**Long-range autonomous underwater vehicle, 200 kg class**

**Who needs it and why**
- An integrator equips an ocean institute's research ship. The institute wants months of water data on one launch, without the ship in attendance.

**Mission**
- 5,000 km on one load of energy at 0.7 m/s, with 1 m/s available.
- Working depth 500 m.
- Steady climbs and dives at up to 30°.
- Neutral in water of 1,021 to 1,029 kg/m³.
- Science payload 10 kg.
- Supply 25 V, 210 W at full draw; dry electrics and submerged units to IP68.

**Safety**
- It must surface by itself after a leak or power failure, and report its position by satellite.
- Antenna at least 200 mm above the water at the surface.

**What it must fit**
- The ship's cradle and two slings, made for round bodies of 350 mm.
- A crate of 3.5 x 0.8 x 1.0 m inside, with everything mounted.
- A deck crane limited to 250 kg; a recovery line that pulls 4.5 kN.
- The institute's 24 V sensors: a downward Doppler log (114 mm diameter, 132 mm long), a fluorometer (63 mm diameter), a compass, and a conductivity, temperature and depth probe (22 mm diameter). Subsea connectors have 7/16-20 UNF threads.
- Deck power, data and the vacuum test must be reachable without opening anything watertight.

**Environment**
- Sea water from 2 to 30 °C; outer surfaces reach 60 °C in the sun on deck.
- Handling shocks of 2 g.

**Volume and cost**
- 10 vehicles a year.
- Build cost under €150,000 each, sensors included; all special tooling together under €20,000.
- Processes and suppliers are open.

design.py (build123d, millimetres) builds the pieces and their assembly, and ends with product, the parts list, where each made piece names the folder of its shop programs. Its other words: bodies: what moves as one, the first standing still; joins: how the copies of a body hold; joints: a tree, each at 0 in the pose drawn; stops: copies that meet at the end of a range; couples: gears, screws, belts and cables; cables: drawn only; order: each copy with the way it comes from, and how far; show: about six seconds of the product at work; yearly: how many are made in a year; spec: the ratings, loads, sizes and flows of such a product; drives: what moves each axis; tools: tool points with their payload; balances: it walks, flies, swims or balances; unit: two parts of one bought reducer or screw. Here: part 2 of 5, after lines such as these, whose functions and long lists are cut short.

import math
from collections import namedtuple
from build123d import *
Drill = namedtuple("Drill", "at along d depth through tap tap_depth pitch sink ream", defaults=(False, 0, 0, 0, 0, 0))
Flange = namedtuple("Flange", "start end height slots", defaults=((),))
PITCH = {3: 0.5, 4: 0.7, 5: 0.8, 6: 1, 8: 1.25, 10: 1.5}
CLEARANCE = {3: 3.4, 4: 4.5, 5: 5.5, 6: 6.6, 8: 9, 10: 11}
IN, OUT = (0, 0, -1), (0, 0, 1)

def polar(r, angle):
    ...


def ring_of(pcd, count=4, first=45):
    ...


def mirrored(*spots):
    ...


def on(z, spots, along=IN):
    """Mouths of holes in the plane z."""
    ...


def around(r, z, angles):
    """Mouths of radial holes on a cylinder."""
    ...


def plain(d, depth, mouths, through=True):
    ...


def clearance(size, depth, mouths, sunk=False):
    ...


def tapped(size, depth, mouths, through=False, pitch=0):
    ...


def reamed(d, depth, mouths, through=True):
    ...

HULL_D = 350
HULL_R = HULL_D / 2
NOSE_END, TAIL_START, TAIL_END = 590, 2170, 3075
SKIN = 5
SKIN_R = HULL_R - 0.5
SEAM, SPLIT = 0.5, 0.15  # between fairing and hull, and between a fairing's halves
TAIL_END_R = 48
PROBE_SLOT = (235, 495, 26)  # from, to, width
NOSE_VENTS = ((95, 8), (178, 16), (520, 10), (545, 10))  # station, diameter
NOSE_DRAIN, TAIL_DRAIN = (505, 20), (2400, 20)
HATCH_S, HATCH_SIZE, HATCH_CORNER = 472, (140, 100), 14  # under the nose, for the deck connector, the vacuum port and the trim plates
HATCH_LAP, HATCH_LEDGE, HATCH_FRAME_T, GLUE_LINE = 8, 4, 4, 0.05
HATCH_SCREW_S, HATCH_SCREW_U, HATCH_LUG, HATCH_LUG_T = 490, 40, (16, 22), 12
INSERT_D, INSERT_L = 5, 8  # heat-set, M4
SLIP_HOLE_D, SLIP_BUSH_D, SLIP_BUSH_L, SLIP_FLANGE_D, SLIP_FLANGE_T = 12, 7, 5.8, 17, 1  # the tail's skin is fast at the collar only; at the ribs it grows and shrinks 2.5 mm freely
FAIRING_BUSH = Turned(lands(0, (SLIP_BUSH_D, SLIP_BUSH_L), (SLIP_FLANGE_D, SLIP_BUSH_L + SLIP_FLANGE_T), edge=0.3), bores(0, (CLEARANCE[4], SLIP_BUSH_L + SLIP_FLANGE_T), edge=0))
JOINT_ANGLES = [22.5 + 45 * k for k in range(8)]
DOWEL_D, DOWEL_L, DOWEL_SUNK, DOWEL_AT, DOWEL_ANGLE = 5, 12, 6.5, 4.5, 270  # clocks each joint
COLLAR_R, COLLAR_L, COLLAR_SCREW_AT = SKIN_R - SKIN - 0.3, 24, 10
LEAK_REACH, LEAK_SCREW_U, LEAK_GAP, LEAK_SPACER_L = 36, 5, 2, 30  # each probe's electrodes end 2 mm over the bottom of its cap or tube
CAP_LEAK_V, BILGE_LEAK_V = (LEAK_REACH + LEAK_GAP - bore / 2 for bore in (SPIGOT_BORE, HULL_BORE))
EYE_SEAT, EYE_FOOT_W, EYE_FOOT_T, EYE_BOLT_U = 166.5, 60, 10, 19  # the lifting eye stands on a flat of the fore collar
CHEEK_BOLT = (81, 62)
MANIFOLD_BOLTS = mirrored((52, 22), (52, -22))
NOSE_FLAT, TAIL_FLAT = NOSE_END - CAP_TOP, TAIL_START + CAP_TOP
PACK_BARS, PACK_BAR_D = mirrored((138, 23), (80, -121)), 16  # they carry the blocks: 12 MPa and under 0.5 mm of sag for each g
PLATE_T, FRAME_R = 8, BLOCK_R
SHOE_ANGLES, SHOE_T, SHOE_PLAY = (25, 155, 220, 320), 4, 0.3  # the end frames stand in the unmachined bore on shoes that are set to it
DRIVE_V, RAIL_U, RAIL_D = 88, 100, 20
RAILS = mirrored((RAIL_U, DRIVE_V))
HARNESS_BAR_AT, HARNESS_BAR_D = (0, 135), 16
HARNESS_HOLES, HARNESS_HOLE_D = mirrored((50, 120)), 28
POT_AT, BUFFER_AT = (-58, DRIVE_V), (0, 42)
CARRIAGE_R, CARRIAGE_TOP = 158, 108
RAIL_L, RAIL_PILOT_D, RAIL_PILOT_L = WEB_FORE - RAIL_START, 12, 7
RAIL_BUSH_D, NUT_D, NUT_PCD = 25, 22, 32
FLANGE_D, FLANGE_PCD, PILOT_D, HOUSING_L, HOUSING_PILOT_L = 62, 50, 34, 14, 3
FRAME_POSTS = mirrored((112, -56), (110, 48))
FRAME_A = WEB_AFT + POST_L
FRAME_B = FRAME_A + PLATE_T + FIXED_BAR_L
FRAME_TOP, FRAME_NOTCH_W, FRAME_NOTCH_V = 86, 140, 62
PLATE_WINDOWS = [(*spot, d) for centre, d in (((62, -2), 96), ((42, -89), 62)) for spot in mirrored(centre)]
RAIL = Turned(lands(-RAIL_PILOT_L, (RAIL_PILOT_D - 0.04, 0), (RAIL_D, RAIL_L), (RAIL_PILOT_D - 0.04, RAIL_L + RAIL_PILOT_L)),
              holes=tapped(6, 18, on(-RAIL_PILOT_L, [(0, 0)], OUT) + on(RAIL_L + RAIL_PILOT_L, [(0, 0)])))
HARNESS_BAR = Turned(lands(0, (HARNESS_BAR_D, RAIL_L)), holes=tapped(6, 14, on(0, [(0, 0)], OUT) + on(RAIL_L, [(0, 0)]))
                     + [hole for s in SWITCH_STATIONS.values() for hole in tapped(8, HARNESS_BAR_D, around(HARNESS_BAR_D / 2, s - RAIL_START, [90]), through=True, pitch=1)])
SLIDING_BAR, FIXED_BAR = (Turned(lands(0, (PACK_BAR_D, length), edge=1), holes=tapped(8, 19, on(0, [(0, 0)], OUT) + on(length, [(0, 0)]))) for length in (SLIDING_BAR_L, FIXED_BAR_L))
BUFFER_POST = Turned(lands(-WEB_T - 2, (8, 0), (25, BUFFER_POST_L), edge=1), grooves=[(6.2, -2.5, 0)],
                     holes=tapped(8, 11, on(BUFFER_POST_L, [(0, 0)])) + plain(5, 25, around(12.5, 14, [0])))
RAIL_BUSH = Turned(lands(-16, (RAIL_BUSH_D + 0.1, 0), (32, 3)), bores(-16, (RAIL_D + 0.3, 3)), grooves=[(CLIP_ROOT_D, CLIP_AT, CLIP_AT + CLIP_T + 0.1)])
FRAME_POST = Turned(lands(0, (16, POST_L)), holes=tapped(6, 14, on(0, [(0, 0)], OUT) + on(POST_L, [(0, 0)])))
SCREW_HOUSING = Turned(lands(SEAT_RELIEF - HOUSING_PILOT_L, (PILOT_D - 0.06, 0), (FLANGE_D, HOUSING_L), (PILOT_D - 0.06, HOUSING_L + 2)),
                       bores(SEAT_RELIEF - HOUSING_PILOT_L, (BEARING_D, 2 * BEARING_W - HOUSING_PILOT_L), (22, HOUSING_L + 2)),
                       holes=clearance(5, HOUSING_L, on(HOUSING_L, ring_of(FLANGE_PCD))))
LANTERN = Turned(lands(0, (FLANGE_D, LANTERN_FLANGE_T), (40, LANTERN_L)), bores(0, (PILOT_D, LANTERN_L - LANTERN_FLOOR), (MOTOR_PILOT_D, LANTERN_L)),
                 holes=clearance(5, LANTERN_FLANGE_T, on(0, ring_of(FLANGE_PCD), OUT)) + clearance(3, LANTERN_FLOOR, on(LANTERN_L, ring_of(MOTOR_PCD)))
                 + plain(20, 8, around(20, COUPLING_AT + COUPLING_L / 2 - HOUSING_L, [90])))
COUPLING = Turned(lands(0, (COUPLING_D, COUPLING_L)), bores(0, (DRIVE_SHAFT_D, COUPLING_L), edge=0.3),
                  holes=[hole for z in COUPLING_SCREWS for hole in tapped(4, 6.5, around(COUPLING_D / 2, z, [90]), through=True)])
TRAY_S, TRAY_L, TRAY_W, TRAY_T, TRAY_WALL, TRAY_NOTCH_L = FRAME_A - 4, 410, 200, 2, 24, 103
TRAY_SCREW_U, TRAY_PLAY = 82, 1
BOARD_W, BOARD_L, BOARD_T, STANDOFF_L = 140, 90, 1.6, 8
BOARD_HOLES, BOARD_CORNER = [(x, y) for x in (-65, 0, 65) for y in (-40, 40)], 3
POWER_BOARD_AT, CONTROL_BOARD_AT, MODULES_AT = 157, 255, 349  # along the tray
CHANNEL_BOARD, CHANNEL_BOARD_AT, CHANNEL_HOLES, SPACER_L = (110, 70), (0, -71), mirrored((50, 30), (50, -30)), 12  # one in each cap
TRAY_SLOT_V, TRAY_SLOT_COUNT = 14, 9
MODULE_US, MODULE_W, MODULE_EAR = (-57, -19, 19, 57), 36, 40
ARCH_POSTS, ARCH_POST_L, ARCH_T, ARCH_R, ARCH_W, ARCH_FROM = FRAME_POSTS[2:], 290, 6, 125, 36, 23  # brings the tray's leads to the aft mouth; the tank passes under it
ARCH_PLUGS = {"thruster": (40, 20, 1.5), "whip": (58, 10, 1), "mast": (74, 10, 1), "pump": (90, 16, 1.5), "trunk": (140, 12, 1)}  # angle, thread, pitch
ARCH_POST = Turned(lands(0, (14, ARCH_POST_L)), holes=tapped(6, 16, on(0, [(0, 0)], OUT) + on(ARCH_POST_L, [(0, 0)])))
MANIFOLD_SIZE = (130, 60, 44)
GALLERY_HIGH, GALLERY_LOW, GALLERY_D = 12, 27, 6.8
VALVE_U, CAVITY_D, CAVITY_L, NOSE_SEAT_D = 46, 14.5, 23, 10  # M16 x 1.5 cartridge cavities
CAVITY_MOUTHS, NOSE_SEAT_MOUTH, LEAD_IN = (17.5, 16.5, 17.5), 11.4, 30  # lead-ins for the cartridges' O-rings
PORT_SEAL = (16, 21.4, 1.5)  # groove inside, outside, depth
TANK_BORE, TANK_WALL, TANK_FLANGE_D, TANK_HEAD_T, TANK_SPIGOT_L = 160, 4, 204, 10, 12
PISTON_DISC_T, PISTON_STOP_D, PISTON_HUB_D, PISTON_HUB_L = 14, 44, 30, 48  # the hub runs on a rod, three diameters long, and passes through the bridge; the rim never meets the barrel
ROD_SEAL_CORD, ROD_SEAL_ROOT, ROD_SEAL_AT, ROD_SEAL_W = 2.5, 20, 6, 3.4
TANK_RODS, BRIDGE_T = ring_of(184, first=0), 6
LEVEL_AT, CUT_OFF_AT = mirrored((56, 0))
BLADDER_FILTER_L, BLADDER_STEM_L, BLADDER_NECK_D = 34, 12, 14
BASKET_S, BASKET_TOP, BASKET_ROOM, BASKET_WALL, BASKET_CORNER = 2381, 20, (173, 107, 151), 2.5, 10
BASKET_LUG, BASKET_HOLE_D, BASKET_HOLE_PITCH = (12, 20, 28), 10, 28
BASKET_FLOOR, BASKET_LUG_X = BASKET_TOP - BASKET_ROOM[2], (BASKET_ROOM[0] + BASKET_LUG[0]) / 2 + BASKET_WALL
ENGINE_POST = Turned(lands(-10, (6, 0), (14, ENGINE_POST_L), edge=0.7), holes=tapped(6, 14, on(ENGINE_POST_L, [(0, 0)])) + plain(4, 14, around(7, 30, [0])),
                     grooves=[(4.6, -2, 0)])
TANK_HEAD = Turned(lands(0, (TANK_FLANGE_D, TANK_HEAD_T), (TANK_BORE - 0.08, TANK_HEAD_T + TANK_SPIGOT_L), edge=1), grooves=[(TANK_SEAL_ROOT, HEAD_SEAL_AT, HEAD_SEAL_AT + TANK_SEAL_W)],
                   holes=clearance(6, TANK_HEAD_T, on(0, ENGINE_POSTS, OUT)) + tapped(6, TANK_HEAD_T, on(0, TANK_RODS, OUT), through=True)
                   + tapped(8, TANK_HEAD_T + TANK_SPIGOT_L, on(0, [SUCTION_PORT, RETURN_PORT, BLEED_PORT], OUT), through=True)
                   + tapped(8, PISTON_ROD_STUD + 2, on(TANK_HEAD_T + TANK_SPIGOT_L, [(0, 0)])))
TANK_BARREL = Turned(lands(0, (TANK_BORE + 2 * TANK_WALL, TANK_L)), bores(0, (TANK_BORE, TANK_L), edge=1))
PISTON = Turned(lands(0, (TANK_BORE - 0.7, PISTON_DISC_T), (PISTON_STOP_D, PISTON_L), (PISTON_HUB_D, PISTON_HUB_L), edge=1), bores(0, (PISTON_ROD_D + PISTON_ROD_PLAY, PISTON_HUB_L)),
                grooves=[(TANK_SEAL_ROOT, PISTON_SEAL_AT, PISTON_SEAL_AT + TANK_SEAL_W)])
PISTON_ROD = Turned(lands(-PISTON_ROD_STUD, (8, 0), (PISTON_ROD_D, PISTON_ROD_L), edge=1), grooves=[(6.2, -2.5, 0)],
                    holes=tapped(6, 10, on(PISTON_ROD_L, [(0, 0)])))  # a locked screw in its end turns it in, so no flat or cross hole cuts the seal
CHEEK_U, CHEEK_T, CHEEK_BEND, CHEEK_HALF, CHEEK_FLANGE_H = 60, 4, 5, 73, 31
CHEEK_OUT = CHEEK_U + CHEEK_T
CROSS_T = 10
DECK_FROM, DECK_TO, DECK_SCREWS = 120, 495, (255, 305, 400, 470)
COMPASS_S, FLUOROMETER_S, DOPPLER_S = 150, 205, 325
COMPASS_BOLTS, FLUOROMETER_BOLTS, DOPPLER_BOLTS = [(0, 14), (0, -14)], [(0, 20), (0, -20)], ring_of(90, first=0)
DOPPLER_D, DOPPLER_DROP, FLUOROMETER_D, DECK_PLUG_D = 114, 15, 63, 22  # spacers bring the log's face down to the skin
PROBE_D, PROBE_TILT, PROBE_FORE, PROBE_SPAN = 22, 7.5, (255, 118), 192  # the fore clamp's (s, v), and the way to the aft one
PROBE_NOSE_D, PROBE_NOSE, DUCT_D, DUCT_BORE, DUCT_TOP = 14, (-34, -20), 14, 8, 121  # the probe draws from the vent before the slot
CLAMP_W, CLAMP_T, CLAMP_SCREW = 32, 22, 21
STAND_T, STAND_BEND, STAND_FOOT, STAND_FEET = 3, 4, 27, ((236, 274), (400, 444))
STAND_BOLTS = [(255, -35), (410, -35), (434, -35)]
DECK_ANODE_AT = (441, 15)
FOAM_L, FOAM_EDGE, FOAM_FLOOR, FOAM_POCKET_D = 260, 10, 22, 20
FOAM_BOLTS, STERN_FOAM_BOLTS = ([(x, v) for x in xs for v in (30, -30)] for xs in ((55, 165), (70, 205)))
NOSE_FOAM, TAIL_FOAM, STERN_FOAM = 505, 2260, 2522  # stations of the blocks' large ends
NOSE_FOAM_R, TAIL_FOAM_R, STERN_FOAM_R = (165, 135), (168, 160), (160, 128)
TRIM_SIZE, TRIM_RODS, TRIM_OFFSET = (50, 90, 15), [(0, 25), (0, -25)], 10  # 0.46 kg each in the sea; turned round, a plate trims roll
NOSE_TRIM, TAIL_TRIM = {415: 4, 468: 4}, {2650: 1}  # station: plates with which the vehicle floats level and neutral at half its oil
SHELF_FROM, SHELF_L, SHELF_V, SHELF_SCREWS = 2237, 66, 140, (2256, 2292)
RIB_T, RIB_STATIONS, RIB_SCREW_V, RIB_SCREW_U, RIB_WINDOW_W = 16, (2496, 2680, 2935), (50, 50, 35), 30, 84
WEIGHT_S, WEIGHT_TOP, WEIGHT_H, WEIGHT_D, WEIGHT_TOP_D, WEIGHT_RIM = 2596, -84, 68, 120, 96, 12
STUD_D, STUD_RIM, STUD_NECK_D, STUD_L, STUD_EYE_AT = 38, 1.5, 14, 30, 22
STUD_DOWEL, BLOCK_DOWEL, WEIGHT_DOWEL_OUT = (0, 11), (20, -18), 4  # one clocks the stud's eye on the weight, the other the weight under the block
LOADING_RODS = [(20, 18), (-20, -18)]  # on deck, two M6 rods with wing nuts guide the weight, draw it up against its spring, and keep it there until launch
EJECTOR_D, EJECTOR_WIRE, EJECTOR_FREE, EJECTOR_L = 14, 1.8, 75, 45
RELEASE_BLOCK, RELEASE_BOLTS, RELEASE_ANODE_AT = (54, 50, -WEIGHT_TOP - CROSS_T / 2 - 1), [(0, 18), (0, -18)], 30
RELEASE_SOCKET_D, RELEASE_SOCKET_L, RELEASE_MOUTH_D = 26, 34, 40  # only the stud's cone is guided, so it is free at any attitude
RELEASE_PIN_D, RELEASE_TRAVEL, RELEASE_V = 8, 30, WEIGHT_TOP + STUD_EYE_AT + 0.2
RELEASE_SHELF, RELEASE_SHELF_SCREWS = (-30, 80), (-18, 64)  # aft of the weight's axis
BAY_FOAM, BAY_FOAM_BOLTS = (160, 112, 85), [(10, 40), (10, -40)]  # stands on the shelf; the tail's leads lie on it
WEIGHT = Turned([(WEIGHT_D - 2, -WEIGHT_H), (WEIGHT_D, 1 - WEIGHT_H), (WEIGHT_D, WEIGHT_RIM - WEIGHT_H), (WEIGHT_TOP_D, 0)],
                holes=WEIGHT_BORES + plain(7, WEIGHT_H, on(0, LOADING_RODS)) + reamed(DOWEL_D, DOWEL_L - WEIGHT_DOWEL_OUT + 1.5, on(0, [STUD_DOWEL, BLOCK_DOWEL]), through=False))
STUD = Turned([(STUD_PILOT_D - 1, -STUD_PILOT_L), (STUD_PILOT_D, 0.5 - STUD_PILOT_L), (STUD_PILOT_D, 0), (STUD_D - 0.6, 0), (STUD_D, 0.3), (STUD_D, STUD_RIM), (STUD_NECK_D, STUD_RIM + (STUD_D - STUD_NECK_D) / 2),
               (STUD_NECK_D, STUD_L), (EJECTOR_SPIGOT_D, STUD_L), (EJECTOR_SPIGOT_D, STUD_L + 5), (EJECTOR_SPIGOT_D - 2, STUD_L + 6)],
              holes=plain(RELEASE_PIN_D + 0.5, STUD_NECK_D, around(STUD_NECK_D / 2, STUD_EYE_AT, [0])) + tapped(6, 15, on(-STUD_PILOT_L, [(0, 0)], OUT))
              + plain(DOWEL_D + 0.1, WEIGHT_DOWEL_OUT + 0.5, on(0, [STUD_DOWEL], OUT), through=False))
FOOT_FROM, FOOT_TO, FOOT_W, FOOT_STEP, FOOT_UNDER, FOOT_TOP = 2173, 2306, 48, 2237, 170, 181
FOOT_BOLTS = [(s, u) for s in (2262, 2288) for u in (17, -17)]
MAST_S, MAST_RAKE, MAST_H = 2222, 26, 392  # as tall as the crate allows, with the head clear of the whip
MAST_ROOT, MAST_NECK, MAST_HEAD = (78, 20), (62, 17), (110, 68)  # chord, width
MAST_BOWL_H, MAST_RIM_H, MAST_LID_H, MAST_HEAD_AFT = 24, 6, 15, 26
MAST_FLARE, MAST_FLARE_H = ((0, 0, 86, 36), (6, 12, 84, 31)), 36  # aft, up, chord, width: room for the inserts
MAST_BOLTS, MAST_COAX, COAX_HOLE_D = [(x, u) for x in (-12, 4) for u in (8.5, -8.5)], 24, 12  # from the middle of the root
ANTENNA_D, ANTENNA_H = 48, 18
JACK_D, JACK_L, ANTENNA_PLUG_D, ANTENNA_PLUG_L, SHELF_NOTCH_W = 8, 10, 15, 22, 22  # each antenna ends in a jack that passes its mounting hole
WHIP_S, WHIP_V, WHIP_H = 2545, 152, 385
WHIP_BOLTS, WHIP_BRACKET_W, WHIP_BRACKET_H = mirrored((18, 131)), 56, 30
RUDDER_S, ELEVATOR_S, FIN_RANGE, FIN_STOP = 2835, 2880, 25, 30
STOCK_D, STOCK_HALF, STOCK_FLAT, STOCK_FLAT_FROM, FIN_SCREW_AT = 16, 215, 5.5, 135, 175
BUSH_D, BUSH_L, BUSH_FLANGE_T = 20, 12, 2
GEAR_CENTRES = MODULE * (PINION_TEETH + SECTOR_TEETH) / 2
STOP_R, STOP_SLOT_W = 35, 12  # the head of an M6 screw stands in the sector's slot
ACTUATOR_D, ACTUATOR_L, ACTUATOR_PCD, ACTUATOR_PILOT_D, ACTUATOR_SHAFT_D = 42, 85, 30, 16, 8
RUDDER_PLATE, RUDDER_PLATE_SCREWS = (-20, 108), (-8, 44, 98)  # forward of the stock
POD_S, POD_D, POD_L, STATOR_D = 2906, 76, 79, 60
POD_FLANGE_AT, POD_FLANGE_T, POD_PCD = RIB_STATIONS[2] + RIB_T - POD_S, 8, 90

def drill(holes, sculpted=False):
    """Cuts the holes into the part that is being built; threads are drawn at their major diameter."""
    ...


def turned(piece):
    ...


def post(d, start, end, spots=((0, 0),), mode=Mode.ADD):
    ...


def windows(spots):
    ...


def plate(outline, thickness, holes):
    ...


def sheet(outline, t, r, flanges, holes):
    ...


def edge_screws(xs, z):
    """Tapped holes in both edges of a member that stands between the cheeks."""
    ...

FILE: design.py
# ================================================================ fairings: X is the station, Z rises from the seam

def nose_point(turn, depth=0):
    """(station, radius) on the elliptic nose, depth under its skin; turn runs from 0 at the tip to 90 at the hull."""
    a, (c, s) = NOSE_END - SEAM, polar(1, turn)
    normal = Vector(-SKIN_R * c, a * s).normalized()
    return a * (1 - c) - depth * normal.X, SKIN_R * s - depth * normal.Y


def nose_radius(station):
    return SKIN_R * math.sqrt(1 - (1 - station / (NOSE_END - SEAM)) ** 2)


def tail_slope(station):
    return -3 * (SKIN_R - TAIL_END_R) * (station - TAIL_START) ** 2 / (TAIL_END - TAIL_START) ** 3


def tail_radius(station, depth=0):
    """The tail falls away on a cubic; depth is square to the skin."""
    return SKIN_R + tail_slope(station) * (station - TAIL_START) / 3 - depth * math.hypot(1, tail_slope(station))


def nose_line(depth):
    return [nose_point(turn, depth) for turn in range(0, 91, 3)]


def tail_line(depth):
    stations = [TAIL_START + SEAM + (TAIL_END - TAIL_START - SEAM) * k / 12 for k in range(13)]
    return [(s, tail_radius(s, depth)) for s in stations]


def fair_curve(points, tangents):
    return Edge.make_spline([Vector(p) for p in points], [Vector(t) for t in tangents], parameters=list(range(len(points))))


def shell_section(line, tangents):
    with BuildSketch() as section:
        with BuildLine():
            outer, inner = (fair_curve(line(depth), tangents) for depth in (0, SKIN))
            add([outer, inner])
            Line(outer @ 0, inner @ 0)
            Line(outer @ 1, inner @ 1)
        make_face()
    return section.sketch


NOSE_TANGENTS, TAIL_TANGENTS = [(0, 1), (1, 0)], [(1, 0), (1, tail_slope(TAIL_END))]


def skin_mouth(station, radius, slope, angle):
    """The mouth of a hole square to the skin, angle degrees up from the seam."""
    normal = Vector(-slope, *polar(1, angle)).normalized()
    return (station, *polar(radius, angle)), tuple(-normal)


def rib_angles(k):
    side = math.degrees(math.asin(RIB_SCREW_U / tail_radius(RIB_STATIONS[k] + RIB_T / 2)))
    return 90 - side, 90 + side


def rib_mouths(k):
    slope = tail_slope(RIB_STATIONS[k] + RIB_T / 2)
    station = RIB_STATIONS[k] + RIB_T / 2 - slope * (SKIN + 6)  # the slanted hole stays in the middle of the rib
    return [skin_mouth(station, tail_radius(station), tail_slope(station), a) for a in rib_angles(k)]


NOSE_HOLES = clearance(5, SKIN + 0.3, [skin_mouth(NOSE_END - COLLAR_SCREW_AT, SKIN_R, 0, a) for a in JOINT_ANGLES[:4]], sunk=True)
TAIL_COLLAR_HOLES = clearance(5, SKIN + 0.3, [skin_mouth(TAIL_START + COLLAR_SCREW_AT, SKIN_R, 0, a) for a in JOINT_ANGLES[:4]], sunk=True)
TAIL_RIB_HOLES = plain(SLIP_HOLE_D, SKIN + 0.3, [mouth for k in range(len(RIB_STATIONS)) for mouth in rib_mouths(k)])
TAIL_HOLES = TAIL_COLLAR_HOLES + TAIL_RIB_HOLES + plain(STOCK_D + 6, SKIN + 10, [((ELEVATOR_S, side * (tail_radius(ELEVATOR_S) + 4), 0), (0, -side, 0)) for side in (1, -1)])
NOSE_TOP_OPENINGS = [PROBE_SLOT] + [(s - d / 2, s + d / 2, d) for s, d in NOSE_VENTS]
NOSE_BELLY_OPENINGS = [(s - d / 2, s + d / 2, d) for s, d in ((FLUOROMETER_S, FLUOROMETER_D + 3), (DOPPLER_S, DOPPLER_D + 20))]
TAIL_TOP_OPENINGS = [(TAIL_START - FOOT_W, FOOT_TO + 2, FOOT_W + 4)] + [(s - d / 2, s + d / 2, d) for s, d in ((WHIP_S, 26), (RUDDER_S, STOCK_D + 6))]
TAIL_BELLY_OPENINGS = [(s - d / 2, s + d / 2, d) for s, d in (TAIL_DRAIN, (WEIGHT_S, WEIGHT_D + 10), (RUDDER_S, STOCK_D + 6))]


def fairing_half(line, tangents, openings, holes):
    with BuildPart() as half:
        revolve(Plane.XY.offset(SPLIT / 2) * shell_section(line, tangents), Axis((0, 0, SPLIT / 2), (1, 0, 0)), 180)
        with BuildSketch():
            for start, end, width in openings:
                with Locations(((start + end) / 2, 0)):
                    SlotOverall(end - start, width) if end - start > width + 1 else Circle(width / 2)
        extrude(amount=HULL_D, mode=Mode.SUBTRACT)
        drill(holes, sculpted=True)
    return half.part


def eye_notch():
    with BuildSketch() as notch:
        with Locations((NOSE_END - COLLAR_L - 1.5, 0)):
            RectangleRounded(COLLAR_L + 10, EYE_FOOT_W + 3, 3.5, align=(Align.MIN, Align.CENTER))
    return notch.sketch


def make_nose_top():
    with BuildPart() as half:
        add(fairing_half(nose_line, NOSE_TANGENTS, NOSE_TOP_OPENINGS, NOSE_HOLES))
        extrude(eye_notch(), HULL_D, mode=Mode.SUBTRACT)
    return half.part


def hatch_outline(margin=0):
    with BuildSketch() as outline:
        with Locations((HATCH_S, 0)):
            RectangleRounded(*[side + 2 * margin for side in HATCH_SIZE], HATCH_CORNER + margin)
    return outline.sketch


def make_nose_belly():
    with BuildPart() as half:
        add(fairing_half(nose_line, NOSE_TANGENTS, NOSE_BELLY_OPENINGS, NOSE_HOLES))
        extrude(hatch_outline(), HULL_D, mode=Mode.SUBTRACT)
    return half.part


def nose_patch(outline, upper, lower):
    """What lies inside an outline, between two depths under the nose's skin."""
    with BuildPart() as patch:
        with BuildSketch(Plane.XY.offset(SPLIT / 2)):
            with BuildLine():
                outer, inner = (Spline(*[nose_point(turn, depth) for turn in range(63, 94, 3)]) for depth in (upper, lower))
                add([outer, inner])
                Line(outer @ 0, inner @ 0)
                Line(outer @ 1, inner @ 1)
            make_face()
        revolve(axis=Axis((0, 0, SPLIT / 2), (1, 0, 0)), revolution_arc=180)
        extrude(outline, HULL_D, mode=Mode.INTERSECT)
    return patch.part


HATCH_SCREW_R = nose_radius(HATCH_SCREW_S)
HATCH_HOLES = clearance(4, SKIN + 0.3, [skin_mouth(HATCH_SCREW_S, HATCH_SCREW_R, nose_radius(HATCH_SCREW_S + 1) - HATCH_SCREW_R, math.degrees(math.acos(side * HATCH_SCREW_U / HATCH_SCREW_R)))
                                        for side in (1, -1)], sunk=True)


def make_hatch():
    """Lies flush in the skin; its drain is the finger hole."""
    with BuildPart() as hatch:
        add(nose_patch(hatch_outline(-SEAM), 0, SKIN + GLUE_LINE))
        post(NOSE_DRAIN[1], 0, HULL_D, [(NOSE_DRAIN[0], 0)], Mode.SUBTRACT)
        drill(HATCH_HOLES, sculpted=True)
    return hatch.part


def hatch_frame_outline():
    with BuildSketch() as ledge:
        add(hatch_outline(HATCH_LAP))
        add(hatch_outline(-HATCH_LEDGE), mode=Mode.SUBTRACT)
        with Locations(*[(HATCH_SCREW_S, side * HATCH_SCREW_U) for side in (1, -1)]):
            RectangleRounded(*HATCH_LUG, 4)
    return ledge.sketch


def make_hatch_frame():
    with BuildPart() as frame:
        add(nose_patch(hatch_frame_outline(), SKIN + GLUE_LINE, SKIN + HATCH_FRAME_T))
        with Locations(*[Plane(hole.at, z_dir=hole.along) for hole in HATCH_HOLES]):
            post(INSERT_D + 7, SKIN + 1, SKIN + HATCH_LUG_T)
            post(INSERT_D, 0, SKIN + HATCH_LUG_T, mode=Mode.SUBTRACT)
    return frame.part


def make_fairing_bush():
    return turned(FAIRING_BUSH)


def make_tail_top():
    return fairing_half(tail_line, TAIL_TANGENTS, TAIL_TOP_OPENINGS, TAIL_HOLES)


def make_tail_belly():
    return fairing_half(tail_line, TAIL_TANGENTS, TAIL_BELLY_OPENINGS, TAIL_HOLES)


# ================================================================ pitch drive and battery frames

def make_rail():
    return turned(RAIL)


def make_harness_bar():
    return turned(HARNESS_BAR)


def make_sliding_pack_bar():
    return turned(SLIDING_BAR)


def make_fixed_pack_bar():
    return turned(FIXED_BAR)


def make_buffer_post():
    return turned(BUFFER_POST)


def make_rail_bush():
    return turned(RAIL_BUSH)


def make_frame_post():
    return turned(FRAME_POST)


def make_screw_housing():
    return turned(SCREW_HOUSING)


def make_motor_lantern():
    return turned(LANTERN)


def make_coupling():
    return turned(COUPLING)


def cut_disc(r, top, openings=(), notch=None):
    """A disc that is cut flat at the height top."""
    with BuildSketch() as disc:
        Circle(r)
        with Locations((0, top)):
            Rectangle(2 * r, r, align=(Align.CENTER, Align.MIN), mode=Mode.SUBTRACT)
        fillet(disc.vertices().group_by(Axis.Y)[-1], 4)
        if notch:
            with Locations((0, notch[1])):
                RectangleRounded(notch[0], r, 8, align=(Align.CENTER, Align.MIN), mode=Mode.SUBTRACT)
        windows(openings)
    return disc.sketch


def carriage_outline():
    return cut_disc(CARRIAGE_R, CARRIAGE_TOP, PLATE_WINDOWS)


NUT_BOLTS = [(x, DRIVE_V + y) for x, y in ring_of(NUT_PCD)]
BAR_SCREW_HOLES, AFT_BAR_SCREW_HOLES = (clearance(8, PLATE_T, mouths, sunk=True) for mouths in (on(0, PACK_BARS, OUT), on(PLATE_T, PACK_BARS)))
CARRIAGE_FORE_HOLES = reamed(RAIL_BUSH_D, PLATE_T, on(PLATE_T, RAILS)) + BAR_SCREW_HOLES
CARRIAGE_AFT_HOLES = (reamed(RAIL_BUSH_D, PLATE_T, on(PLATE_T, RAILS)) + AFT_BAR_SCREW_HOLES
                      + plain(NUT_D + 0.3, PLATE_T, on(PLATE_T, [(0, DRIVE_V)])) + clearance(4, PLATE_T, on(PLATE_T, [*NUT_BOLTS, POT_AT])))


def make_carriage_fore_plate():
    return plate(carriage_outline(), PLATE_T, CARRIAGE_FORE_HOLES)


def make_carriage_aft_plate():
    return plate(carriage_outline(), PLATE_T, CARRIAGE_AFT_HOLES)


def rail_frame_outline():
    with BuildSketch() as window:
        Circle(FRAME_R - 39)
        with Locations((0, BUFFER_AT[1] - 18)):
            Rectangle(HULL_D, HULL_R, align=(Align.CENTER, Align.MIN), mode=Mode.SUBTRACT)
        fillet(window.vertices().group_by(Axis.Y)[-1], 15)
    with BuildSketch() as frame:
        Circle(FRAME_R)
        add(window.sketch, mode=Mode.SUBTRACT)
        windows([(*spot, HARNESS_HOLE_D) for spot in HARNESS_HOLES])
    return frame.sketch


SHOE_HOLES = tapped(4, 13.5, around(FRAME_R, PLATE_T / 2, SHOE_ANGLES))
LEAK_HOLES = tapped(3, PLATE_T, on(PLATE_T, mirrored((LEAK_SCREW_U, BILGE_LEAK_V))), through=True)
RAIL_FRAME_HOLES = (SHOE_HOLES + reamed(RAIL_PILOT_D, PLATE_T, on(PLATE_T, RAILS)) + clearance(6, PLATE_T, on(PLATE_T, [HARNESS_BAR_AT]))
                    + tapped(8, PLATE_T, on(PLATE_T, [BUFFER_AT]), through=True) + LEAK_HOLES)


def make_rail_frame():
    return plate(rail_frame_outline(), PLATE_T, RAIL_FRAME_HOLES)


def pack_frame_outline():
    return cut_disc(FRAME_R, FRAME_TOP, PLATE_WINDOWS, (FRAME_NOTCH_W, FRAME_NOTCH_V))


PACK_FRAME_HOLES = (BAR_SCREW_HOLES + clearance(6, PLATE_T, on(PLATE_T, FRAME_POSTS), sunk=True) + SHOE_HOLES + LEAK_HOLES
                    + tapped(4, 10, [((side * TRAY_SCREW_U, FRAME_TOP, PLATE_T / 2), (0, -1, 0)) for side in (1, -1)]))


def make_pack_frame():
    return plate(pack_frame_outline(), PLATE_T, PACK_FRAME_HOLES)


# ================================================================ electronics: X runs aft along the tray

TRAY_HALF = TRAY_W / 2 - 2 * TRAY_T
TRAY_SLOTS = [(TRAY_L * (k + 0.5) / TRAY_SLOT_COUNT, TRAY_SLOT_V, 34, 10) for k in range(TRAY_SLOT_COUNT)]
TRAY_FLANGES = [Flange((0, -TRAY_HALF), (TRAY_L, -TRAY_HALF), TRAY_WALL, TRAY_SLOTS), Flange((TRAY_L, TRAY_HALF), (0, TRAY_HALF), TRAY_WALL, TRAY_SLOTS)]
TRAY_BOLTS = [(s + PLATE_T / 2 - TRAY_S, side * TRAY_SCREW_U) for s in (FRAME_A, FRAME_B) for side in (1, -1)]
STANDOFFS = [(at + y, x) for at in (POWER_BOARD_AT, CONTROL_BOARD_AT) for x, y in BOARD_HOLES]
MODULE_BOLTS = [(MODULES_AT + side * MODULE_EAR, u) for u in MODULE_US for side in (1, -1)]


def tray_outline():
    with BuildSketch() as deck:
        Rectangle(TRAY_L, 2 * TRAY_HALF, align=(Align.MIN, Align.CENTER))
        RectangleRounded(2 * TRAY_NOTCH_L, FRAME_NOTCH_W, 8, mode=Mode.SUBTRACT)
        with Locations(*TRAY_BOLTS[2:]):
            SlotCenterToCenter(2 * TRAY_PLAY, CLEARANCE[4], mode=Mode.SUBTRACT)
        windows([(x, y, CLEARANCE[4]) for x, y in TRAY_BOLTS[:2]] + [(x, y, 4.2) for x, y in STANDOFFS + MODULE_BOLTS])
        windows([(at, y, 40) for at in (POWER_BOARD_AT, CONTROL_BOARD_AT) for y in (-30, 30)])
    return deck.sketch


def make_tray():
    return sheet(tray_outline(), TRAY_T, TRAY_T, TRAY_FLANGES, [])


def board(size=(BOARD_W, BOARD_L), holes=BOARD_HOLES):
    with BuildPart() as laminate:
        with BuildSketch():
            RectangleRounded(*size, BOARD_CORNER)
            windows([(x, y, 3.2) for x, y in holes])
        extrude(amount=BOARD_T)
    return laminate.part


def make_power_board():
    return board()


def make_control_board():
    return board()


def make_channel_board():
    return board(CHANNEL_BOARD, CHANNEL_HOLES)


def make_arch_post():
    return turned(ARCH_POST)


ARCH_THREADS = [hole for angle, d, pitch in ARCH_PLUGS.values() for hole in tapped(d, ARCH_T, on(ARCH_T, [polar(ARCH_R, angle)]), through=True, pitch=pitch)]
ARCH_HOLES = clearance(6, ARCH_T, on(ARCH_T, ARCH_POSTS)) + ARCH_THREADS


def arch_outline():
    with BuildSketch() as arch:
        with BuildLine(mode=Mode.PRIVATE):
            middle = CenterArc((0, 0), ARCH_R, ARCH_FROM, 180 - 2 * ARCH_FROM)
        SlotArc(middle, ARCH_W)
    return arch.sketch


def make_plug_arch():
    return plate(arch_outline(), ARCH_T, ARCH_HOLES)


# ================================================================ buoyancy engine

MANIFOLD_FACE = MANIFOLD_SIZE[2]
CAVITIES = [(-VALVE_U, 0), (0, 0), (VALVE_U, 0)]
MANIFOLD_FACE_HOLES = ([Drill((x, y, MANIFOLD_FACE), IN, CAVITY_D, CAVITY_L, False, *((16, 12, 1.5) if x else ())) for x, y in CAVITIES]
                       + reamed(NOSE_SEAT_D, MANIFOLD_FACE - GALLERY_HIGH + 1, on(MANIFOLD_FACE, CAVITIES), through=False)
                       + tapped(5, 12, on(MANIFOLD_FACE, ring_of(FLANGE_PCD))) + clearance(5, MANIFOLD_FACE, on(MANIFOLD_FACE, MANIFOLD_BOLTS)))
CAVITY_LEAD_INS = [((*spot, z), d) for spot, mouth in zip(CAVITIES, CAVITY_MOUTHS) for z, d in ((MANIFOLD_FACE, mouth), (MANIFOLD_FACE - CAVITY_L, NOSE_SEAT_MOUTH))]
MANIFOLD_BACK_HOLES = plain(6, GALLERY_HIGH, on(0, [(0, 0)], OUT), through=False)
# The high gallery joins all three cavities to the bladder. The low one is in two parts: suction, to pump and relief valve; and return, from the return valve alone.
GALLERIES = [Drill((side * MANIFOLD_SIZE[0] / 2, 0, z), (-side, 0, 0), GALLERY_D, MANIFOLD_SIZE[0] / 2 - short, False, 8, 9, PITCH[8])
             for z, side, short in ((GALLERY_HIGH, 1, 0), (GALLERY_HIGH, -1, 0), (GALLERY_LOW, 1, 0), (GALLERY_LOW, -1, VALVE_U))]


def block_outline(size):
    with BuildSketch() as base:
        RectangleRounded(*size[:2], 4)
    return base.sketch


def make_manifold():
    with BuildPart() as block:
        extrude(block_outline(MANIFOLD_SIZE), MANIFOLD_FACE)
        with BuildSketch():
            Circle(PORT_SEAL[1] / 2)
            Circle(PORT_SEAL[0] / 2, mode=Mode.SUBTRACT)
        extrude(amount=PORT_SEAL[2], mode=Mode.SUBTRACT)
        drill(MANIFOLD_FACE_HOLES + MANIFOLD_BACK_HOLES + GALLERIES)
        for mouth, d in CAVITY_LEAD_INS:
            with Locations(mouth):
                Cone(d / 2 - 3 * math.tan(math.radians(LEAD_IN)), d / 2, 3, align=(Align.CENTER, Align.CENTER, Align.MAX), mode=Mode.SUBTRACT)
    return block.part


def make_engine_post():
    return turned(ENGINE_POST)


def make_tank_head():
    return turned(TANK_HEAD)


def make_tank_barrel():
    return turned(TANK_BARREL)


def make_tank_piston():
    with BuildPart() as piston:
        add(turned(PISTON))
        post(ROD_SEAL_ROOT, ROD_SEAL_AT, ROD_SEAL_AT + ROD_SEAL_W, mode=Mode.SUBTRACT)
    return piston.part


def make_piston_guide():
    return turned(PISTON_ROD)


def bridge_outline():
    with BuildSketch() as disc:
        Circle(TANK_FLANGE_D / 2)
        windows([(0, 0, PISTON_HUB_D + 3)] + [(*spot, 46) for spot in ring_of(106)])
    return disc.sketch


BRIDGE_HOLES = clearance(6, BRIDGE_T, on(BRIDGE_T, TANK_RODS)) + tapped(12, BRIDGE_T, on(BRIDGE_T, [LEVEL_AT, CUT_OFF_AT]), through=True, pitch=1)


def make_tank_bridge():
    return plate(bridge_outline(), BRIDGE_T, BRIDGE_HOLES)


BASKET_LUGS = mirrored(*[(BASKET_LUG_X, side * (CHEEK_U - BASKET_LUG[1] / 2)) for side in (1, -1)])
BASKET_INSERTS = (plain(INSERT_D, 13.5, [((x, math.copysign(CHEEK_U, y), 0), (0, -math.copysign(1, y), 0)) for x, y in BASKET_LUGS], through=False)
                  + plain(INSERT_D, INSERT_L + 2, on(BASKET_TOP, BASKET_LUGS), through=False))


def basket_outline(margin=BASKET_WALL, lug_u=0):
    """The basket from above; its lugs reach out to lug_u."""
    with BuildSketch() as plan:
        RectangleRounded(BASKET_ROOM[0] + 2 * margin, BASKET_ROOM[1] + 2 * margin, BASKET_CORNER + margin)
        for x, y in BASKET_LUGS * bool(lug_u):
            with Locations((x - math.copysign(BASKET_CORNER / 2, x), math.copysign(lug_u - BASKET_LUG[1] / 2, y))):
                RectangleRounded(BASKET_LUG[0] + BASKET_CORNER, BASKET_LUG[1], 2)
    return plan.sketch


def flood_holes(plane, rows):
    with BuildSketch(plane) as holes:
        with GridLocations(BASKET_HOLE_PITCH, BASKET_HOLE_PITCH, 6, rows):
            Circle(BASKET_HOLE_D / 2)
    return holes.sketch

def make_bladder_basket():
    """Carries the bladder between the cheeks, and keeps it from their edges and from the leads; X runs aft, Z up from the vehicle's axis."""
    with BuildPart() as basket:
        extrude(Plane.XY.offset(BASKET_TOP) * basket_outline(), -BASKET_ROOM[2] - BASKET_WALL)
        extrude(Plane.XY.offset(BASKET_TOP) * basket_outline(lug_u=CHEEK_U), -BASKET_LUG[2])
        extrude(Plane.XY.offset(BASKET_TOP) * basket_outline(0), -BASKET_ROOM[2], mode=Mode.SUBTRACT)
        with BuildSketch(Plane.YZ):
            with Locations((0, BASKET_TOP)):
                SlotCenterToCenter(2 * BASKET_TOP, BLADDER_NECK_D + 4, rotation=90)
        extrude(amount=-BASKET_LUG_X, mode=Mode.SUBTRACT)
        extrude(flood_holes(Plane.XY.offset(BASKET_FLOOR), 4), -BASKET_WALL, mode=Mode.SUBTRACT)
        extrude(flood_holes(Plane.XZ.shift_origin((0, 0, (BASKET_TOP + BASKET_FLOOR) / 2)), 4), CHEEK_U, both=True, mode=Mode.SUBTRACT)
        drill(BASKET_INSERTS)
    return basket.part


def make_basket_lid():
    with BuildPart() as lid:
        extrude(basket_outline(lug_u=BASKET_ROOM[1] / 2 + BASKET_WALL), BASKET_WALL)
        extrude(flood_holes(Plane.XY, 4), BASKET_WALL, mode=Mode.SUBTRACT)
        drill(clearance(4, BASKET_WALL, on(BASKET_WALL, BASKET_LUGS)))
    return lid.part


# ================================================================ cheeks: X runs away from the cap, Z outward

CHEEK_START = CHEEK_BEND + CHEEK_T
CHEEK_FLANGES = [Flange((CHEEK_START, CHEEK_HALF), (CHEEK_START, -CHEEK_HALF), CHEEK_FLANGE_H)]
CHEEK_FLANGE_HOLES = clearance(6, CHEEK_T, [((0, side * CHEEK_BOLT[1], CHEEK_BOLT[0] - CHEEK_U), (1, 0, 0)) for side in (1, -1)])
CLINCH_M5_D = 6.4


def cheek_outline(corners, openings):
    """corners: the upper edge, from the flange to the far end."""
    back = CHEEK_START + CHEEK_T
    upper = [(CHEEK_START, CHEEK_HALF), *corners]
    with BuildSketch() as side:
        Polygon(*[(x, -y) for x, y in upper], *upper[::-1], align=None)
        fillet([v for v in side.vertices() if v.X > back + 1], 6)
        windows(openings)
    return side.sketch


NOSE_FOAM_NUTS = [(NOSE_FLAT - NOSE_FOAM + x, v) for x, v in FOAM_BOLTS]
NOSE_CHEEK_HOLES = (CHEEK_FLANGE_HOLES + clearance(4, CHEEK_T, on(CHEEK_T, [(NOSE_FLAT - s, 0) for s in DECK_SCREWS]), sunk=True) + plain(CLINCH_M5_D, CHEEK_T, on(CHEEK_T, NOSE_FOAM_NUTS)))


def nose_cheek_outline():
    return cheek_outline([(60, CHEEK_HALF), (NOSE_FLAT - DECK_SCREWS[0] + 14, 30)], [(131, side * 32, 30) for side in (1, -1)])


def make_nose_cheek():
    return sheet(nose_cheek_outline(), CHEEK_T, CHEEK_BEND, CHEEK_FLANGES, NOSE_CHEEK_HOLES)


RUDDER_PLATE_V = CHEEK_OUT - CROSS_T
TAIL_FOAM_NUTS = [(s - TAIL_FLAT + x, v) for s, bolts in ((TAIL_FOAM, FOAM_BOLTS), (STERN_FOAM, STERN_FOAM_BOLTS)) for x, v in bolts]
CROSS_SCREWS = [(s + RIB_T / 2, v) for s, v in zip(RIB_STATIONS, RIB_SCREW_V)] + [(RUDDER_S - x, RUDDER_PLATE_V + CROSS_T / 2) for x in RUDDER_PLATE_SCREWS]
TAIL_FRAME_SCREWS = [(s - TAIL_FLAT, side * v) for s, v in CROSS_SCREWS for side in (1, -1)] + [(WEIGHT_S + x - TAIL_FLAT, 0) for x in RELEASE_SHELF_SCREWS]
TAIL_BASKET_SCREWS = [(BASKET_S + side * BASKET_LUG_X - TAIL_FLAT, 0) for side in (1, -1)]
TAIL_SHELF_SCREWS = [(s - TAIL_FLAT, side * (SHELF_V + CROSS_T / 2)) for s in SHELF_SCREWS for side in (1, -1)]
TAIL_CHEEK_SCREWS = TAIL_FRAME_SCREWS + TAIL_BASKET_SCREWS + TAIL_SHELF_SCREWS


def steering_holes(x, way, t):
    """Bush seat, stop screw and actuator mounting in a plate t thick, for a stock at x with its drive toward way."""
    actuator = x + way * GEAR_CENTRES
    return (reamed(BUSH_D, t, on(t, [(x, 0)])) + clearance(6, t, on(t, [(x + way * STOP_R, 0)])) + plain(ACTUATOR_PILOT_D, t, on(t, [(actuator, 0)]))
            + clearance(4, t, on(t, [(actuator + dx, y) for dx, y in ring_of(ACTUATOR_PCD)]), sunk=True))


TAIL_CHEEK_HOLES = (CHEEK_FLANGE_HOLES + clearance(4, CHEEK_T, on(CHEEK_T, TAIL_CHEEK_SCREWS), sunk=True) + plain(CLINCH_M5_D, CHEEK_T, on(CHEEK_T, TAIL_FOAM_NUTS))
                    + steering_holes(ELEVATOR_S - TAIL_FLAT, -1, CHEEK_T))


def tail_cheek_outline():
    back, rise = CHEEK_START + CHEEK_T, SHELF_V + CROSS_T + 3
    corners = [(back, CHEEK_HALF), (back, rise), (74, rise), (160, 70), (640, 70), (RIB_STATIONS[2] + RIB_T - TAIL_FLAT + 2, 48)]
    return cheek_outline(corners, [(136, 0, 80), (207, 0, 38), (310, 0, 44), (505, 0, 40), (55, 98, 46), (55, -98, 46)])


def make_tail_cheek():
    return sheet(tail_cheek_outline(), CHEEK_T, CHEEK_BEND, CHEEK_FLANGES, TAIL_CHEEK_HOLES)


# ================================================================ nose fittings

def cross_outline(start, end, openings=()):
    with BuildSketch() as member:
        with Locations(((start + end) / 2, 0)):
            RectangleRounded(end - start, 2 * CHEEK_U, 5)
        windows(openings)
    return member.sketch


def shifted(s, spots):
    return [(s + x, y) for x, y in spots]


DECK_OPENINGS = [(FLUOROMETER_S, 0, DECK_PLUG_D), (DOPPLER_S, 0, 60), (250, 18, 34)]
NOSE_TRIM_RODS = [spot for s in NOSE_TRIM for spot in shifted(s, TRIM_RODS)]
DECK_HOLES = (clearance(5, CROSS_T, on(CROSS_T, shifted(COMPASS_S, COMPASS_BOLTS) + shifted(FLUOROMETER_S, FLUOROMETER_BOLTS) + shifted(DOPPLER_S, DOPPLER_BOLTS)))
              + tapped(5, CROSS_T, on(CROSS_T, STAND_BOLTS), through=True) + tapped(6, CROSS_T, on(CROSS_T, [*NOSE_TRIM_RODS, DECK_ANODE_AT]), through=True))
DECK_EDGE_HOLES = edge_screws(DECK_SCREWS, CROSS_T / 2)


def deck_outline():
    return cross_outline(DECK_FROM, DECK_TO, DECK_OPENINGS)


def make_nose_deck():
    return plate(deck_outline(), CROSS_T, DECK_HOLES + DECK_EDGE_HOLES)


def along_probe(way, under=0):
    """(s, v) of a point on or under the probe's sloping axis."""
    point = Vector(*PROBE_FORE) + Vector(*polar(way, PROBE_TILT)) + Vector(*polar(under, PROBE_TILT - 90))
    return point.X, point.Y


STAND_BASE = CROSS_T / 2 + STAND_BEND + STAND_T
STAND_NUTS = [along_probe(way, CLAMP_SCREW) for way in (0, PROBE_SPAN)]
STAND_FLANGES = [Flange((start, STAND_BASE), (end, STAND_BASE), STAND_FOOT) for start, end in STAND_FEET]
STAND_HOLES = (plain(CLINCH_M5_D, STAND_T, on(STAND_T, STAND_NUTS))
               + clearance(5, STAND_T, [((s, CROSS_T / 2, -u - CLAMP_W / 2), (0, 1, 0)) for s, u in STAND_BOLTS]))


def stand_outline():
    (fore_start, fore_end), (aft_start, aft_end) = STAND_FEET
    with BuildSketch() as web:
        Polygon((fore_start, STAND_BASE), (fore_end, STAND_BASE), (fore_end, 30), (fore_end + 30, 80), (aft_start - 30, 80), (aft_start, 30), (aft_start, STAND_BASE), (aft_end, STAND_BASE),
                (aft_end, 60), along_probe(PROBE_SPAN + 14, 34), along_probe(PROBE_SPAN + 14, 8), along_probe(-18, 8), (fore_start, 60), align=None)
        fillet([v for v in web.vertices() if v.Y > STAND_BASE + 1], 5)
    return web.sketch


def make_probe_stand():
    return sheet(stand_outline(), STAND_T, STAND_BEND, STAND_FLANGES, STAND_HOLES)


CLAMP_SLIT, CLAMP_TAIL = 2, CLAMP_SCREW + 7
CLAMP_HOLES = clearance(5, CLAMP_W, [((CLAMP_W / 2, -CLAMP_SCREW, CLAMP_T / 2), (-1, 0, 0))])


def clamp_outline():
    with BuildSketch() as collar:
        Circle(CLAMP_W / 2)
        Rectangle(CLAMP_W, CLAMP_TAIL, align=(Align.CENTER, Align.MAX))
        Circle(PROBE_D / 2, mode=Mode.SUBTRACT)
    return collar.sketch


def make_probe_clamp():
    with BuildPart() as clamp:
        extrude(clamp_outline(), CLAMP_T)
        Box(CLAMP_SLIT, CLAMP_TAIL, CLAMP_T, align=(Align.CENTER, Align.MAX, Align.MIN), mode=Mode.SUBTRACT)
        drill(CLAMP_HOLES)
    return clamp.part


DUCT_KNEE = (NOSE_VENTS[1][0] - PROBE_FORE[0]) / math.cos(math.radians(PROBE_TILT))  # along the probe


def make_intake_duct():
    """Leads water from the skin to the probe's inlet; Z runs aft along the probe."""
    mouth = Plane((0, 0, DUCT_KNEE), z_dir=(0, *polar(1, PROBE_TILT)))
    rise, (inlet, neck) = DUCT_TOP - along_probe(DUCT_KNEE)[1], PROBE_NOSE
    with BuildPart() as duct:
        post(PROBE_NOSE_D + 5, inlet - 3, neck - 2)
        for d, mode in ((DUCT_D, Mode.ADD), (DUCT_BORE, Mode.SUBTRACT)):
            post(d, DUCT_KNEE, inlet, mode=mode)
            with Locations(mouth):
                Sphere(d / 2 + 0.5, mode=mode)
                post(d, 0, rise, mode=mode)
        post(PROBE_NOSE_D + 0.3, inlet, neck, mode=Mode.SUBTRACT)
    return duct.part


TRIM_HOLES = clearance(6, TRIM_SIZE[2], on(TRIM_SIZE[2], TRIM_RODS))


def make_trim_weight():
    with BuildPart() as weight:
        with Locations((0, TRIM_OFFSET)):
            Box(*TRIM_SIZE, align=(Align.CENTER, Align.CENTER, Align.MIN))
        drill(TRIM_HOLES)
    return weight.part


def foam_holes(bolts):
    return plain(6, FOAM_FLOOR, on(0, bolts, OUT))


def foam_block(radii, bolts):
    """A slice of a cone, lying on its flat side; X runs from the large end."""
    with BuildPart() as block:
        with BuildSketch(Plane.XY.offset(-CHEEK_OUT)):
            Polygon((0, 0), (FOAM_L, 0), (FOAM_L, radii[1]), (0, radii[0]), align=None)
        revolve(axis=Axis((0, 0, -CHEEK_OUT), (1, 0, 0)), revolution_arc=180)
        extrude(foam_outline(radii), HULL_R, mode=Mode.INTERSECT)
        post(FOAM_POCKET_D, FOAM_FLOOR, HULL_R, bolts, Mode.SUBTRACT)
        drill(foam_holes(bolts))
    return block.part


def make_nose_foam():
    return foam_block(NOSE_FOAM_R, FOAM_BOLTS)


def make_tail_foam():
    return foam_block(TAIL_FOAM_R, FOAM_BOLTS)


def make_stern_foam():
    return foam_block(STERN_FOAM_R, STERN_FOAM_BOLTS)


def make_bay_foam():
    with BuildPart() as block:
        extrude(block_outline(BAY_FOAM), BAY_FOAM[2])
        post(FOAM_POCKET_D, FOAM_FLOOR, HULL_R, BAY_FOAM_BOLTS, Mode.SUBTRACT)
        drill(foam_holes(BAY_FOAM_BOLTS))
    return block.part


def foam_outline(radii):
    large, small = (math.sqrt(r ** 2 - (CHEEK_OUT + FOAM_EDGE) ** 2) for r in radii)
    with BuildSketch() as base:
        Polygon((0, -large), (FOAM_L, -small), (FOAM_L, small), (0, large), align=None)
    return base.sketch


# ================================================================ tail fittings

COAX_S = MAST_S + MAST_COAX
SHELF_HOLES = tapped(5, CROSS_T, on(CROSS_T, shifted(-SHELF_FROM, FOOT_BOLTS)), through=True)
SHELF_EDGE_HOLES = edge_screws([s - SHELF_FROM for s in SHELF_SCREWS], CROSS_T / 2)


def shelf_outline():
    return cross_outline(0, SHELF_L)


def shelf_notch():
    """The way for the mast's plug."""
    with BuildSketch() as notch:
        SlotCenterToCenter(2 * (COAX_S - SHELF_FROM), SHELF_NOTCH_W)
    return notch.sketch


def make_mast_shelf():
    with BuildPart() as shelf:
        extrude(shelf_outline(), CROSS_T)
        extrude(shelf_notch(), CROSS_T, mode=Mode.SUBTRACT)
        drill(SHELF_HOLES + SHELF_EDGE_HOLES)
    return shelf.part


TAIL_TRIM_RODS = [spot for s in TAIL_TRIM for spot in shifted(s - WEIGHT_S, TRIM_RODS)]
RELEASE_SHELF_HOLES = (clearance(5, CROSS_T, on(CROSS_T, RELEASE_BOLTS), sunk=True) + tapped(6, CROSS_T, on(CROSS_T, TAIL_TRIM_RODS), through=True)
                       + tapped(5, CROSS_T, on(CROSS_T, BAY_FOAM_BOLTS), through=True))
RELEASE_SHELF_EDGE_HOLES = edge_screws(RELEASE_SHELF_SCREWS, CROSS_T / 2)


def release_shelf_outline():
    return cross_outline(*RELEASE_SHELF)


def make_release_shelf():
    return plate(release_shelf_outline(), CROSS_T, RELEASE_SHELF_HOLES + RELEASE_SHELF_EDGE_HOLES)


RELEASE_WALL, RELEASE_PIN_AT = (RELEASE_BLOCK[0] - RELEASE_SOCKET_D) / 2, -CROSS_T / 2 - RELEASE_V
RELEASE_FLOOR, EJECTOR_SEAT = RELEASE_BLOCK[2] - RELEASE_SOCKET_L, -CROSS_T / 2 - WEIGHT_TOP - STUD_L - EJECTOR_L
RELEASE_SOCKET = plain(RELEASE_SOCKET_D, RELEASE_SOCKET_L, on(RELEASE_BLOCK[2], [(0, 0)]), through=False)
EJECTOR_POCKET = [Drill((0, 0, RELEASE_FLOOR), IN, EJECTOR_D + 1.5, RELEASE_FLOOR - EJECTOR_SEAT, sink=EJECTOR_D + 5)]
RELEASE_ANODE_HOLE = tapped(6, 11, around(RELEASE_BLOCK[1] / 2, RELEASE_ANODE_AT, [90]))
RELEASE_HOLES = (tapped(5, 13, on(0, RELEASE_BOLTS, OUT)) + tapped(12, RELEASE_WALL + 1, around(RELEASE_BLOCK[0] / 2, RELEASE_PIN_AT, [180]), through=True, pitch=1)
                 + plain(RELEASE_PIN_D + 0.3, RELEASE_WALL + 1, around(RELEASE_BLOCK[0] / 2, RELEASE_PIN_AT, [0])) + RELEASE_ANODE_HOLE
                 + tapped(6, 12, on(RELEASE_BLOCK[2], [(x, -y) for x, y in LOADING_RODS]))
                 + [Drill((BLOCK_DOWEL[0], -BLOCK_DOWEL[1], RELEASE_BLOCK[2]), IN, DOWEL_D + 0.8, WEIGHT_DOWEL_OUT + 1, sink=DOWEL_D + 2.5)])


def make_release_block():
    """Hangs from its shelf; the pin crosses its socket and bears in both walls."""
    with BuildPart() as block:
        extrude(block_outline(RELEASE_BLOCK), RELEASE_BLOCK[2])
        drill(RELEASE_SOCKET + EJECTOR_POCKET + RELEASE_HOLES)
        with Locations((0, 0, RELEASE_BLOCK[2])):
            Cone(RELEASE_MOUTH_D / 2 - 8, RELEASE_MOUTH_D / 2, 8, align=(Align.CENTER, Align.CENTER, Align.MAX), mode=Mode.SUBTRACT)
    return block.part


def make_drop_weight():
    return turned(WEIGHT)


def make_weight_stud():
    return turned(STUD)


def rib_radius(k, z):
    return tail_radius(RIB_STATIONS[k] + z, SKIN + 0.3)


def rib_window(k):
    """Height of the window in a rib."""
    return 2 * round(rib_radius(k, 0) - 42)


def rib_edge_holes(k):
    holes = tapped(4, 13.5, [((side * CHEEK_U, up * RIB_SCREW_V[k], RIB_T / 2), (-side, 0, 0)) for side in (1, -1) for up in (1, -1)])
    for (s, y, z), along in rib_mouths(k):
        for up in (1, -1):
            way = Vector(along[1], up * along[2], along[0])
            holes += tapped(4, 12, [(tuple(Vector(y, up * z, s - RIB_STATIONS[k]) + way * (SKIN + 0.1)), tuple(way))])
    return holes


RIB_FACE_HOLES = (tapped(4, RIB_T, on(RIB_T, WHIP_BOLTS), through=True), [], tapped(5, RIB_T, on(RIB_T, ring_of(POD_PCD)), through=True))


def rib_opening(k):
    with BuildSketch() as opening:
        RectangleRounded(RIB_WINDOW_W, rib_window(k), 16) if k < 2 else Circle(POD_D / 2 + 0.1)
    return opening.sketch


def rib(k):
    """Stands between the cheeks, and carries the fairing on its conical ends."""
    with BuildPart() as frame:
        Cone(rib_radius(k, 0), rib_radius(k, RIB_T), RIB_T, align=(Align.CENTER, Align.CENTER, Align.MIN))
        Box(2 * CHEEK_U, HULL_D, 2 * RIB_T, mode=Mode.INTERSECT)
        extrude(rib_opening(k), RIB_T, mode=Mode.SUBTRACT)
        drill(RIB_FACE_HOLES[k] + rib_edge_holes(k))
    return frame.part


def make_fore_rib():
    return rib(0)


def make_middle_rib():
    return rib(1)


def make_stern_rib():
    return rib(2)


FOOT_BASE = SHELF_V + CROSS_T
FOOT_H, FOOT_RELIEF = FOOT_TOP - FOOT_BASE, FOOT_UNDER - FOOT_BASE
FOOT_HOLES = (clearance(5, FOOT_H, on(0, shifted(-MAST_S, FOOT_BOLTS), OUT)) + plain(COAX_HOLE_D, FOOT_H, on(0, [(MAST_COAX, 0)], OUT)))
FOOT_SUNK_HOLES = clearance(5, FOOT_H - FOOT_RELIEF, on(FOOT_RELIEF, MAST_BOLTS, OUT), sunk=True)


def foot_outline():
    with BuildSketch() as saddle:
        with Locations(((FOOT_FROM + FOOT_TO) / 2 - MAST_S, 0)):
            SlotOverall(FOOT_TO - FOOT_FROM, FOOT_W)
    return saddle.sketch


def make_mast_foot():
    with BuildPart() as foot:
        extrude(foot_outline(), FOOT_H)
        with Locations((FOOT_STEP - MAST_S, 0, 0)):
            Box(100, 2 * FOOT_W, FOOT_RELIEF, align=(Align.MAX, Align.CENTER, Align.MIN), mode=Mode.SUBTRACT)
        drill(FOOT_HOLES + FOOT_SUNK_HOLES)
    return foot.part


MAST_NECK_X = MAST_H * math.tan(math.radians(MAST_RAKE))
MAST_HEAD_X, MAST_RIM = MAST_NECK_X + MAST_HEAD_AFT, MAST_H + MAST_BOWL_H + MAST_RIM_H
ANTENNA_SEAT = MAST_RIM - 10
COAX_KNEE, COAX_TOP = (MAST_COAX, 0, 16), (MAST_NECK_X + 12, 0, MAST_H)
LID_LIP = (MAST_HEAD[0] - 12, MAST_HEAD[1] - 12, 3)


def oval(x, z, chord, width):
    with BuildSketch(Plane.XY.offset(z)) as section:
        with Locations((x, 0)):
            Ellipse(chord / 2, width / 2)
    return section.sketch


def make_mast():
    """A raked blade with a bowl for the antenna; the lead runs down inside it."""
    share = MAST_FLARE_H / MAST_H
    waist = oval(share * MAST_NECK_X, MAST_FLARE_H, *[root + share * (neck - root) for root, neck in zip(MAST_ROOT, MAST_NECK)])
    with BuildPart() as mast:
        loft([*[oval(*section) for section in MAST_FLARE], waist])
        loft([waist, oval(MAST_NECK_X, MAST_H, *MAST_NECK)])
        loft([oval(MAST_NECK_X, MAST_H, *MAST_NECK), oval(MAST_HEAD_X - 9, MAST_H + MAST_BOWL_H / 2, MAST_HEAD[0] - 16, MAST_HEAD[1] - 16), oval(MAST_HEAD_X, MAST_H + MAST_BOWL_H, *MAST_HEAD)])
        extrude(oval(MAST_HEAD_X, MAST_H + MAST_BOWL_H, *MAST_HEAD), MAST_RIM_H)
        extrude(oval(MAST_HEAD_X, MAST_RIM, *LID_LIP[:2]), LID_LIP[2])
        post(ANTENNA_D + 0.6, ANTENNA_SEAT, MAST_RIM + 10, [(MAST_HEAD_X, 0)], Mode.SUBTRACT)
        way = [Vector(MAST_COAX, 0, -1), Vector(COAX_KNEE), Vector(COAX_TOP), Vector(MAST_HEAD_X, 0, ANTENNA_SEAT + 4)]
        for start, end in zip(way, way[1:]):
            with Locations(Plane(start, z_dir=end - start)):
                post(7, 0, (end - start).length, mode=Mode.SUBTRACT)
        with Locations(*way[1:3]):
            Sphere(4, mode=Mode.SUBTRACT)
        post(6, 0, 10.5, MAST_BOLTS, Mode.SUBTRACT)
    return mast.part
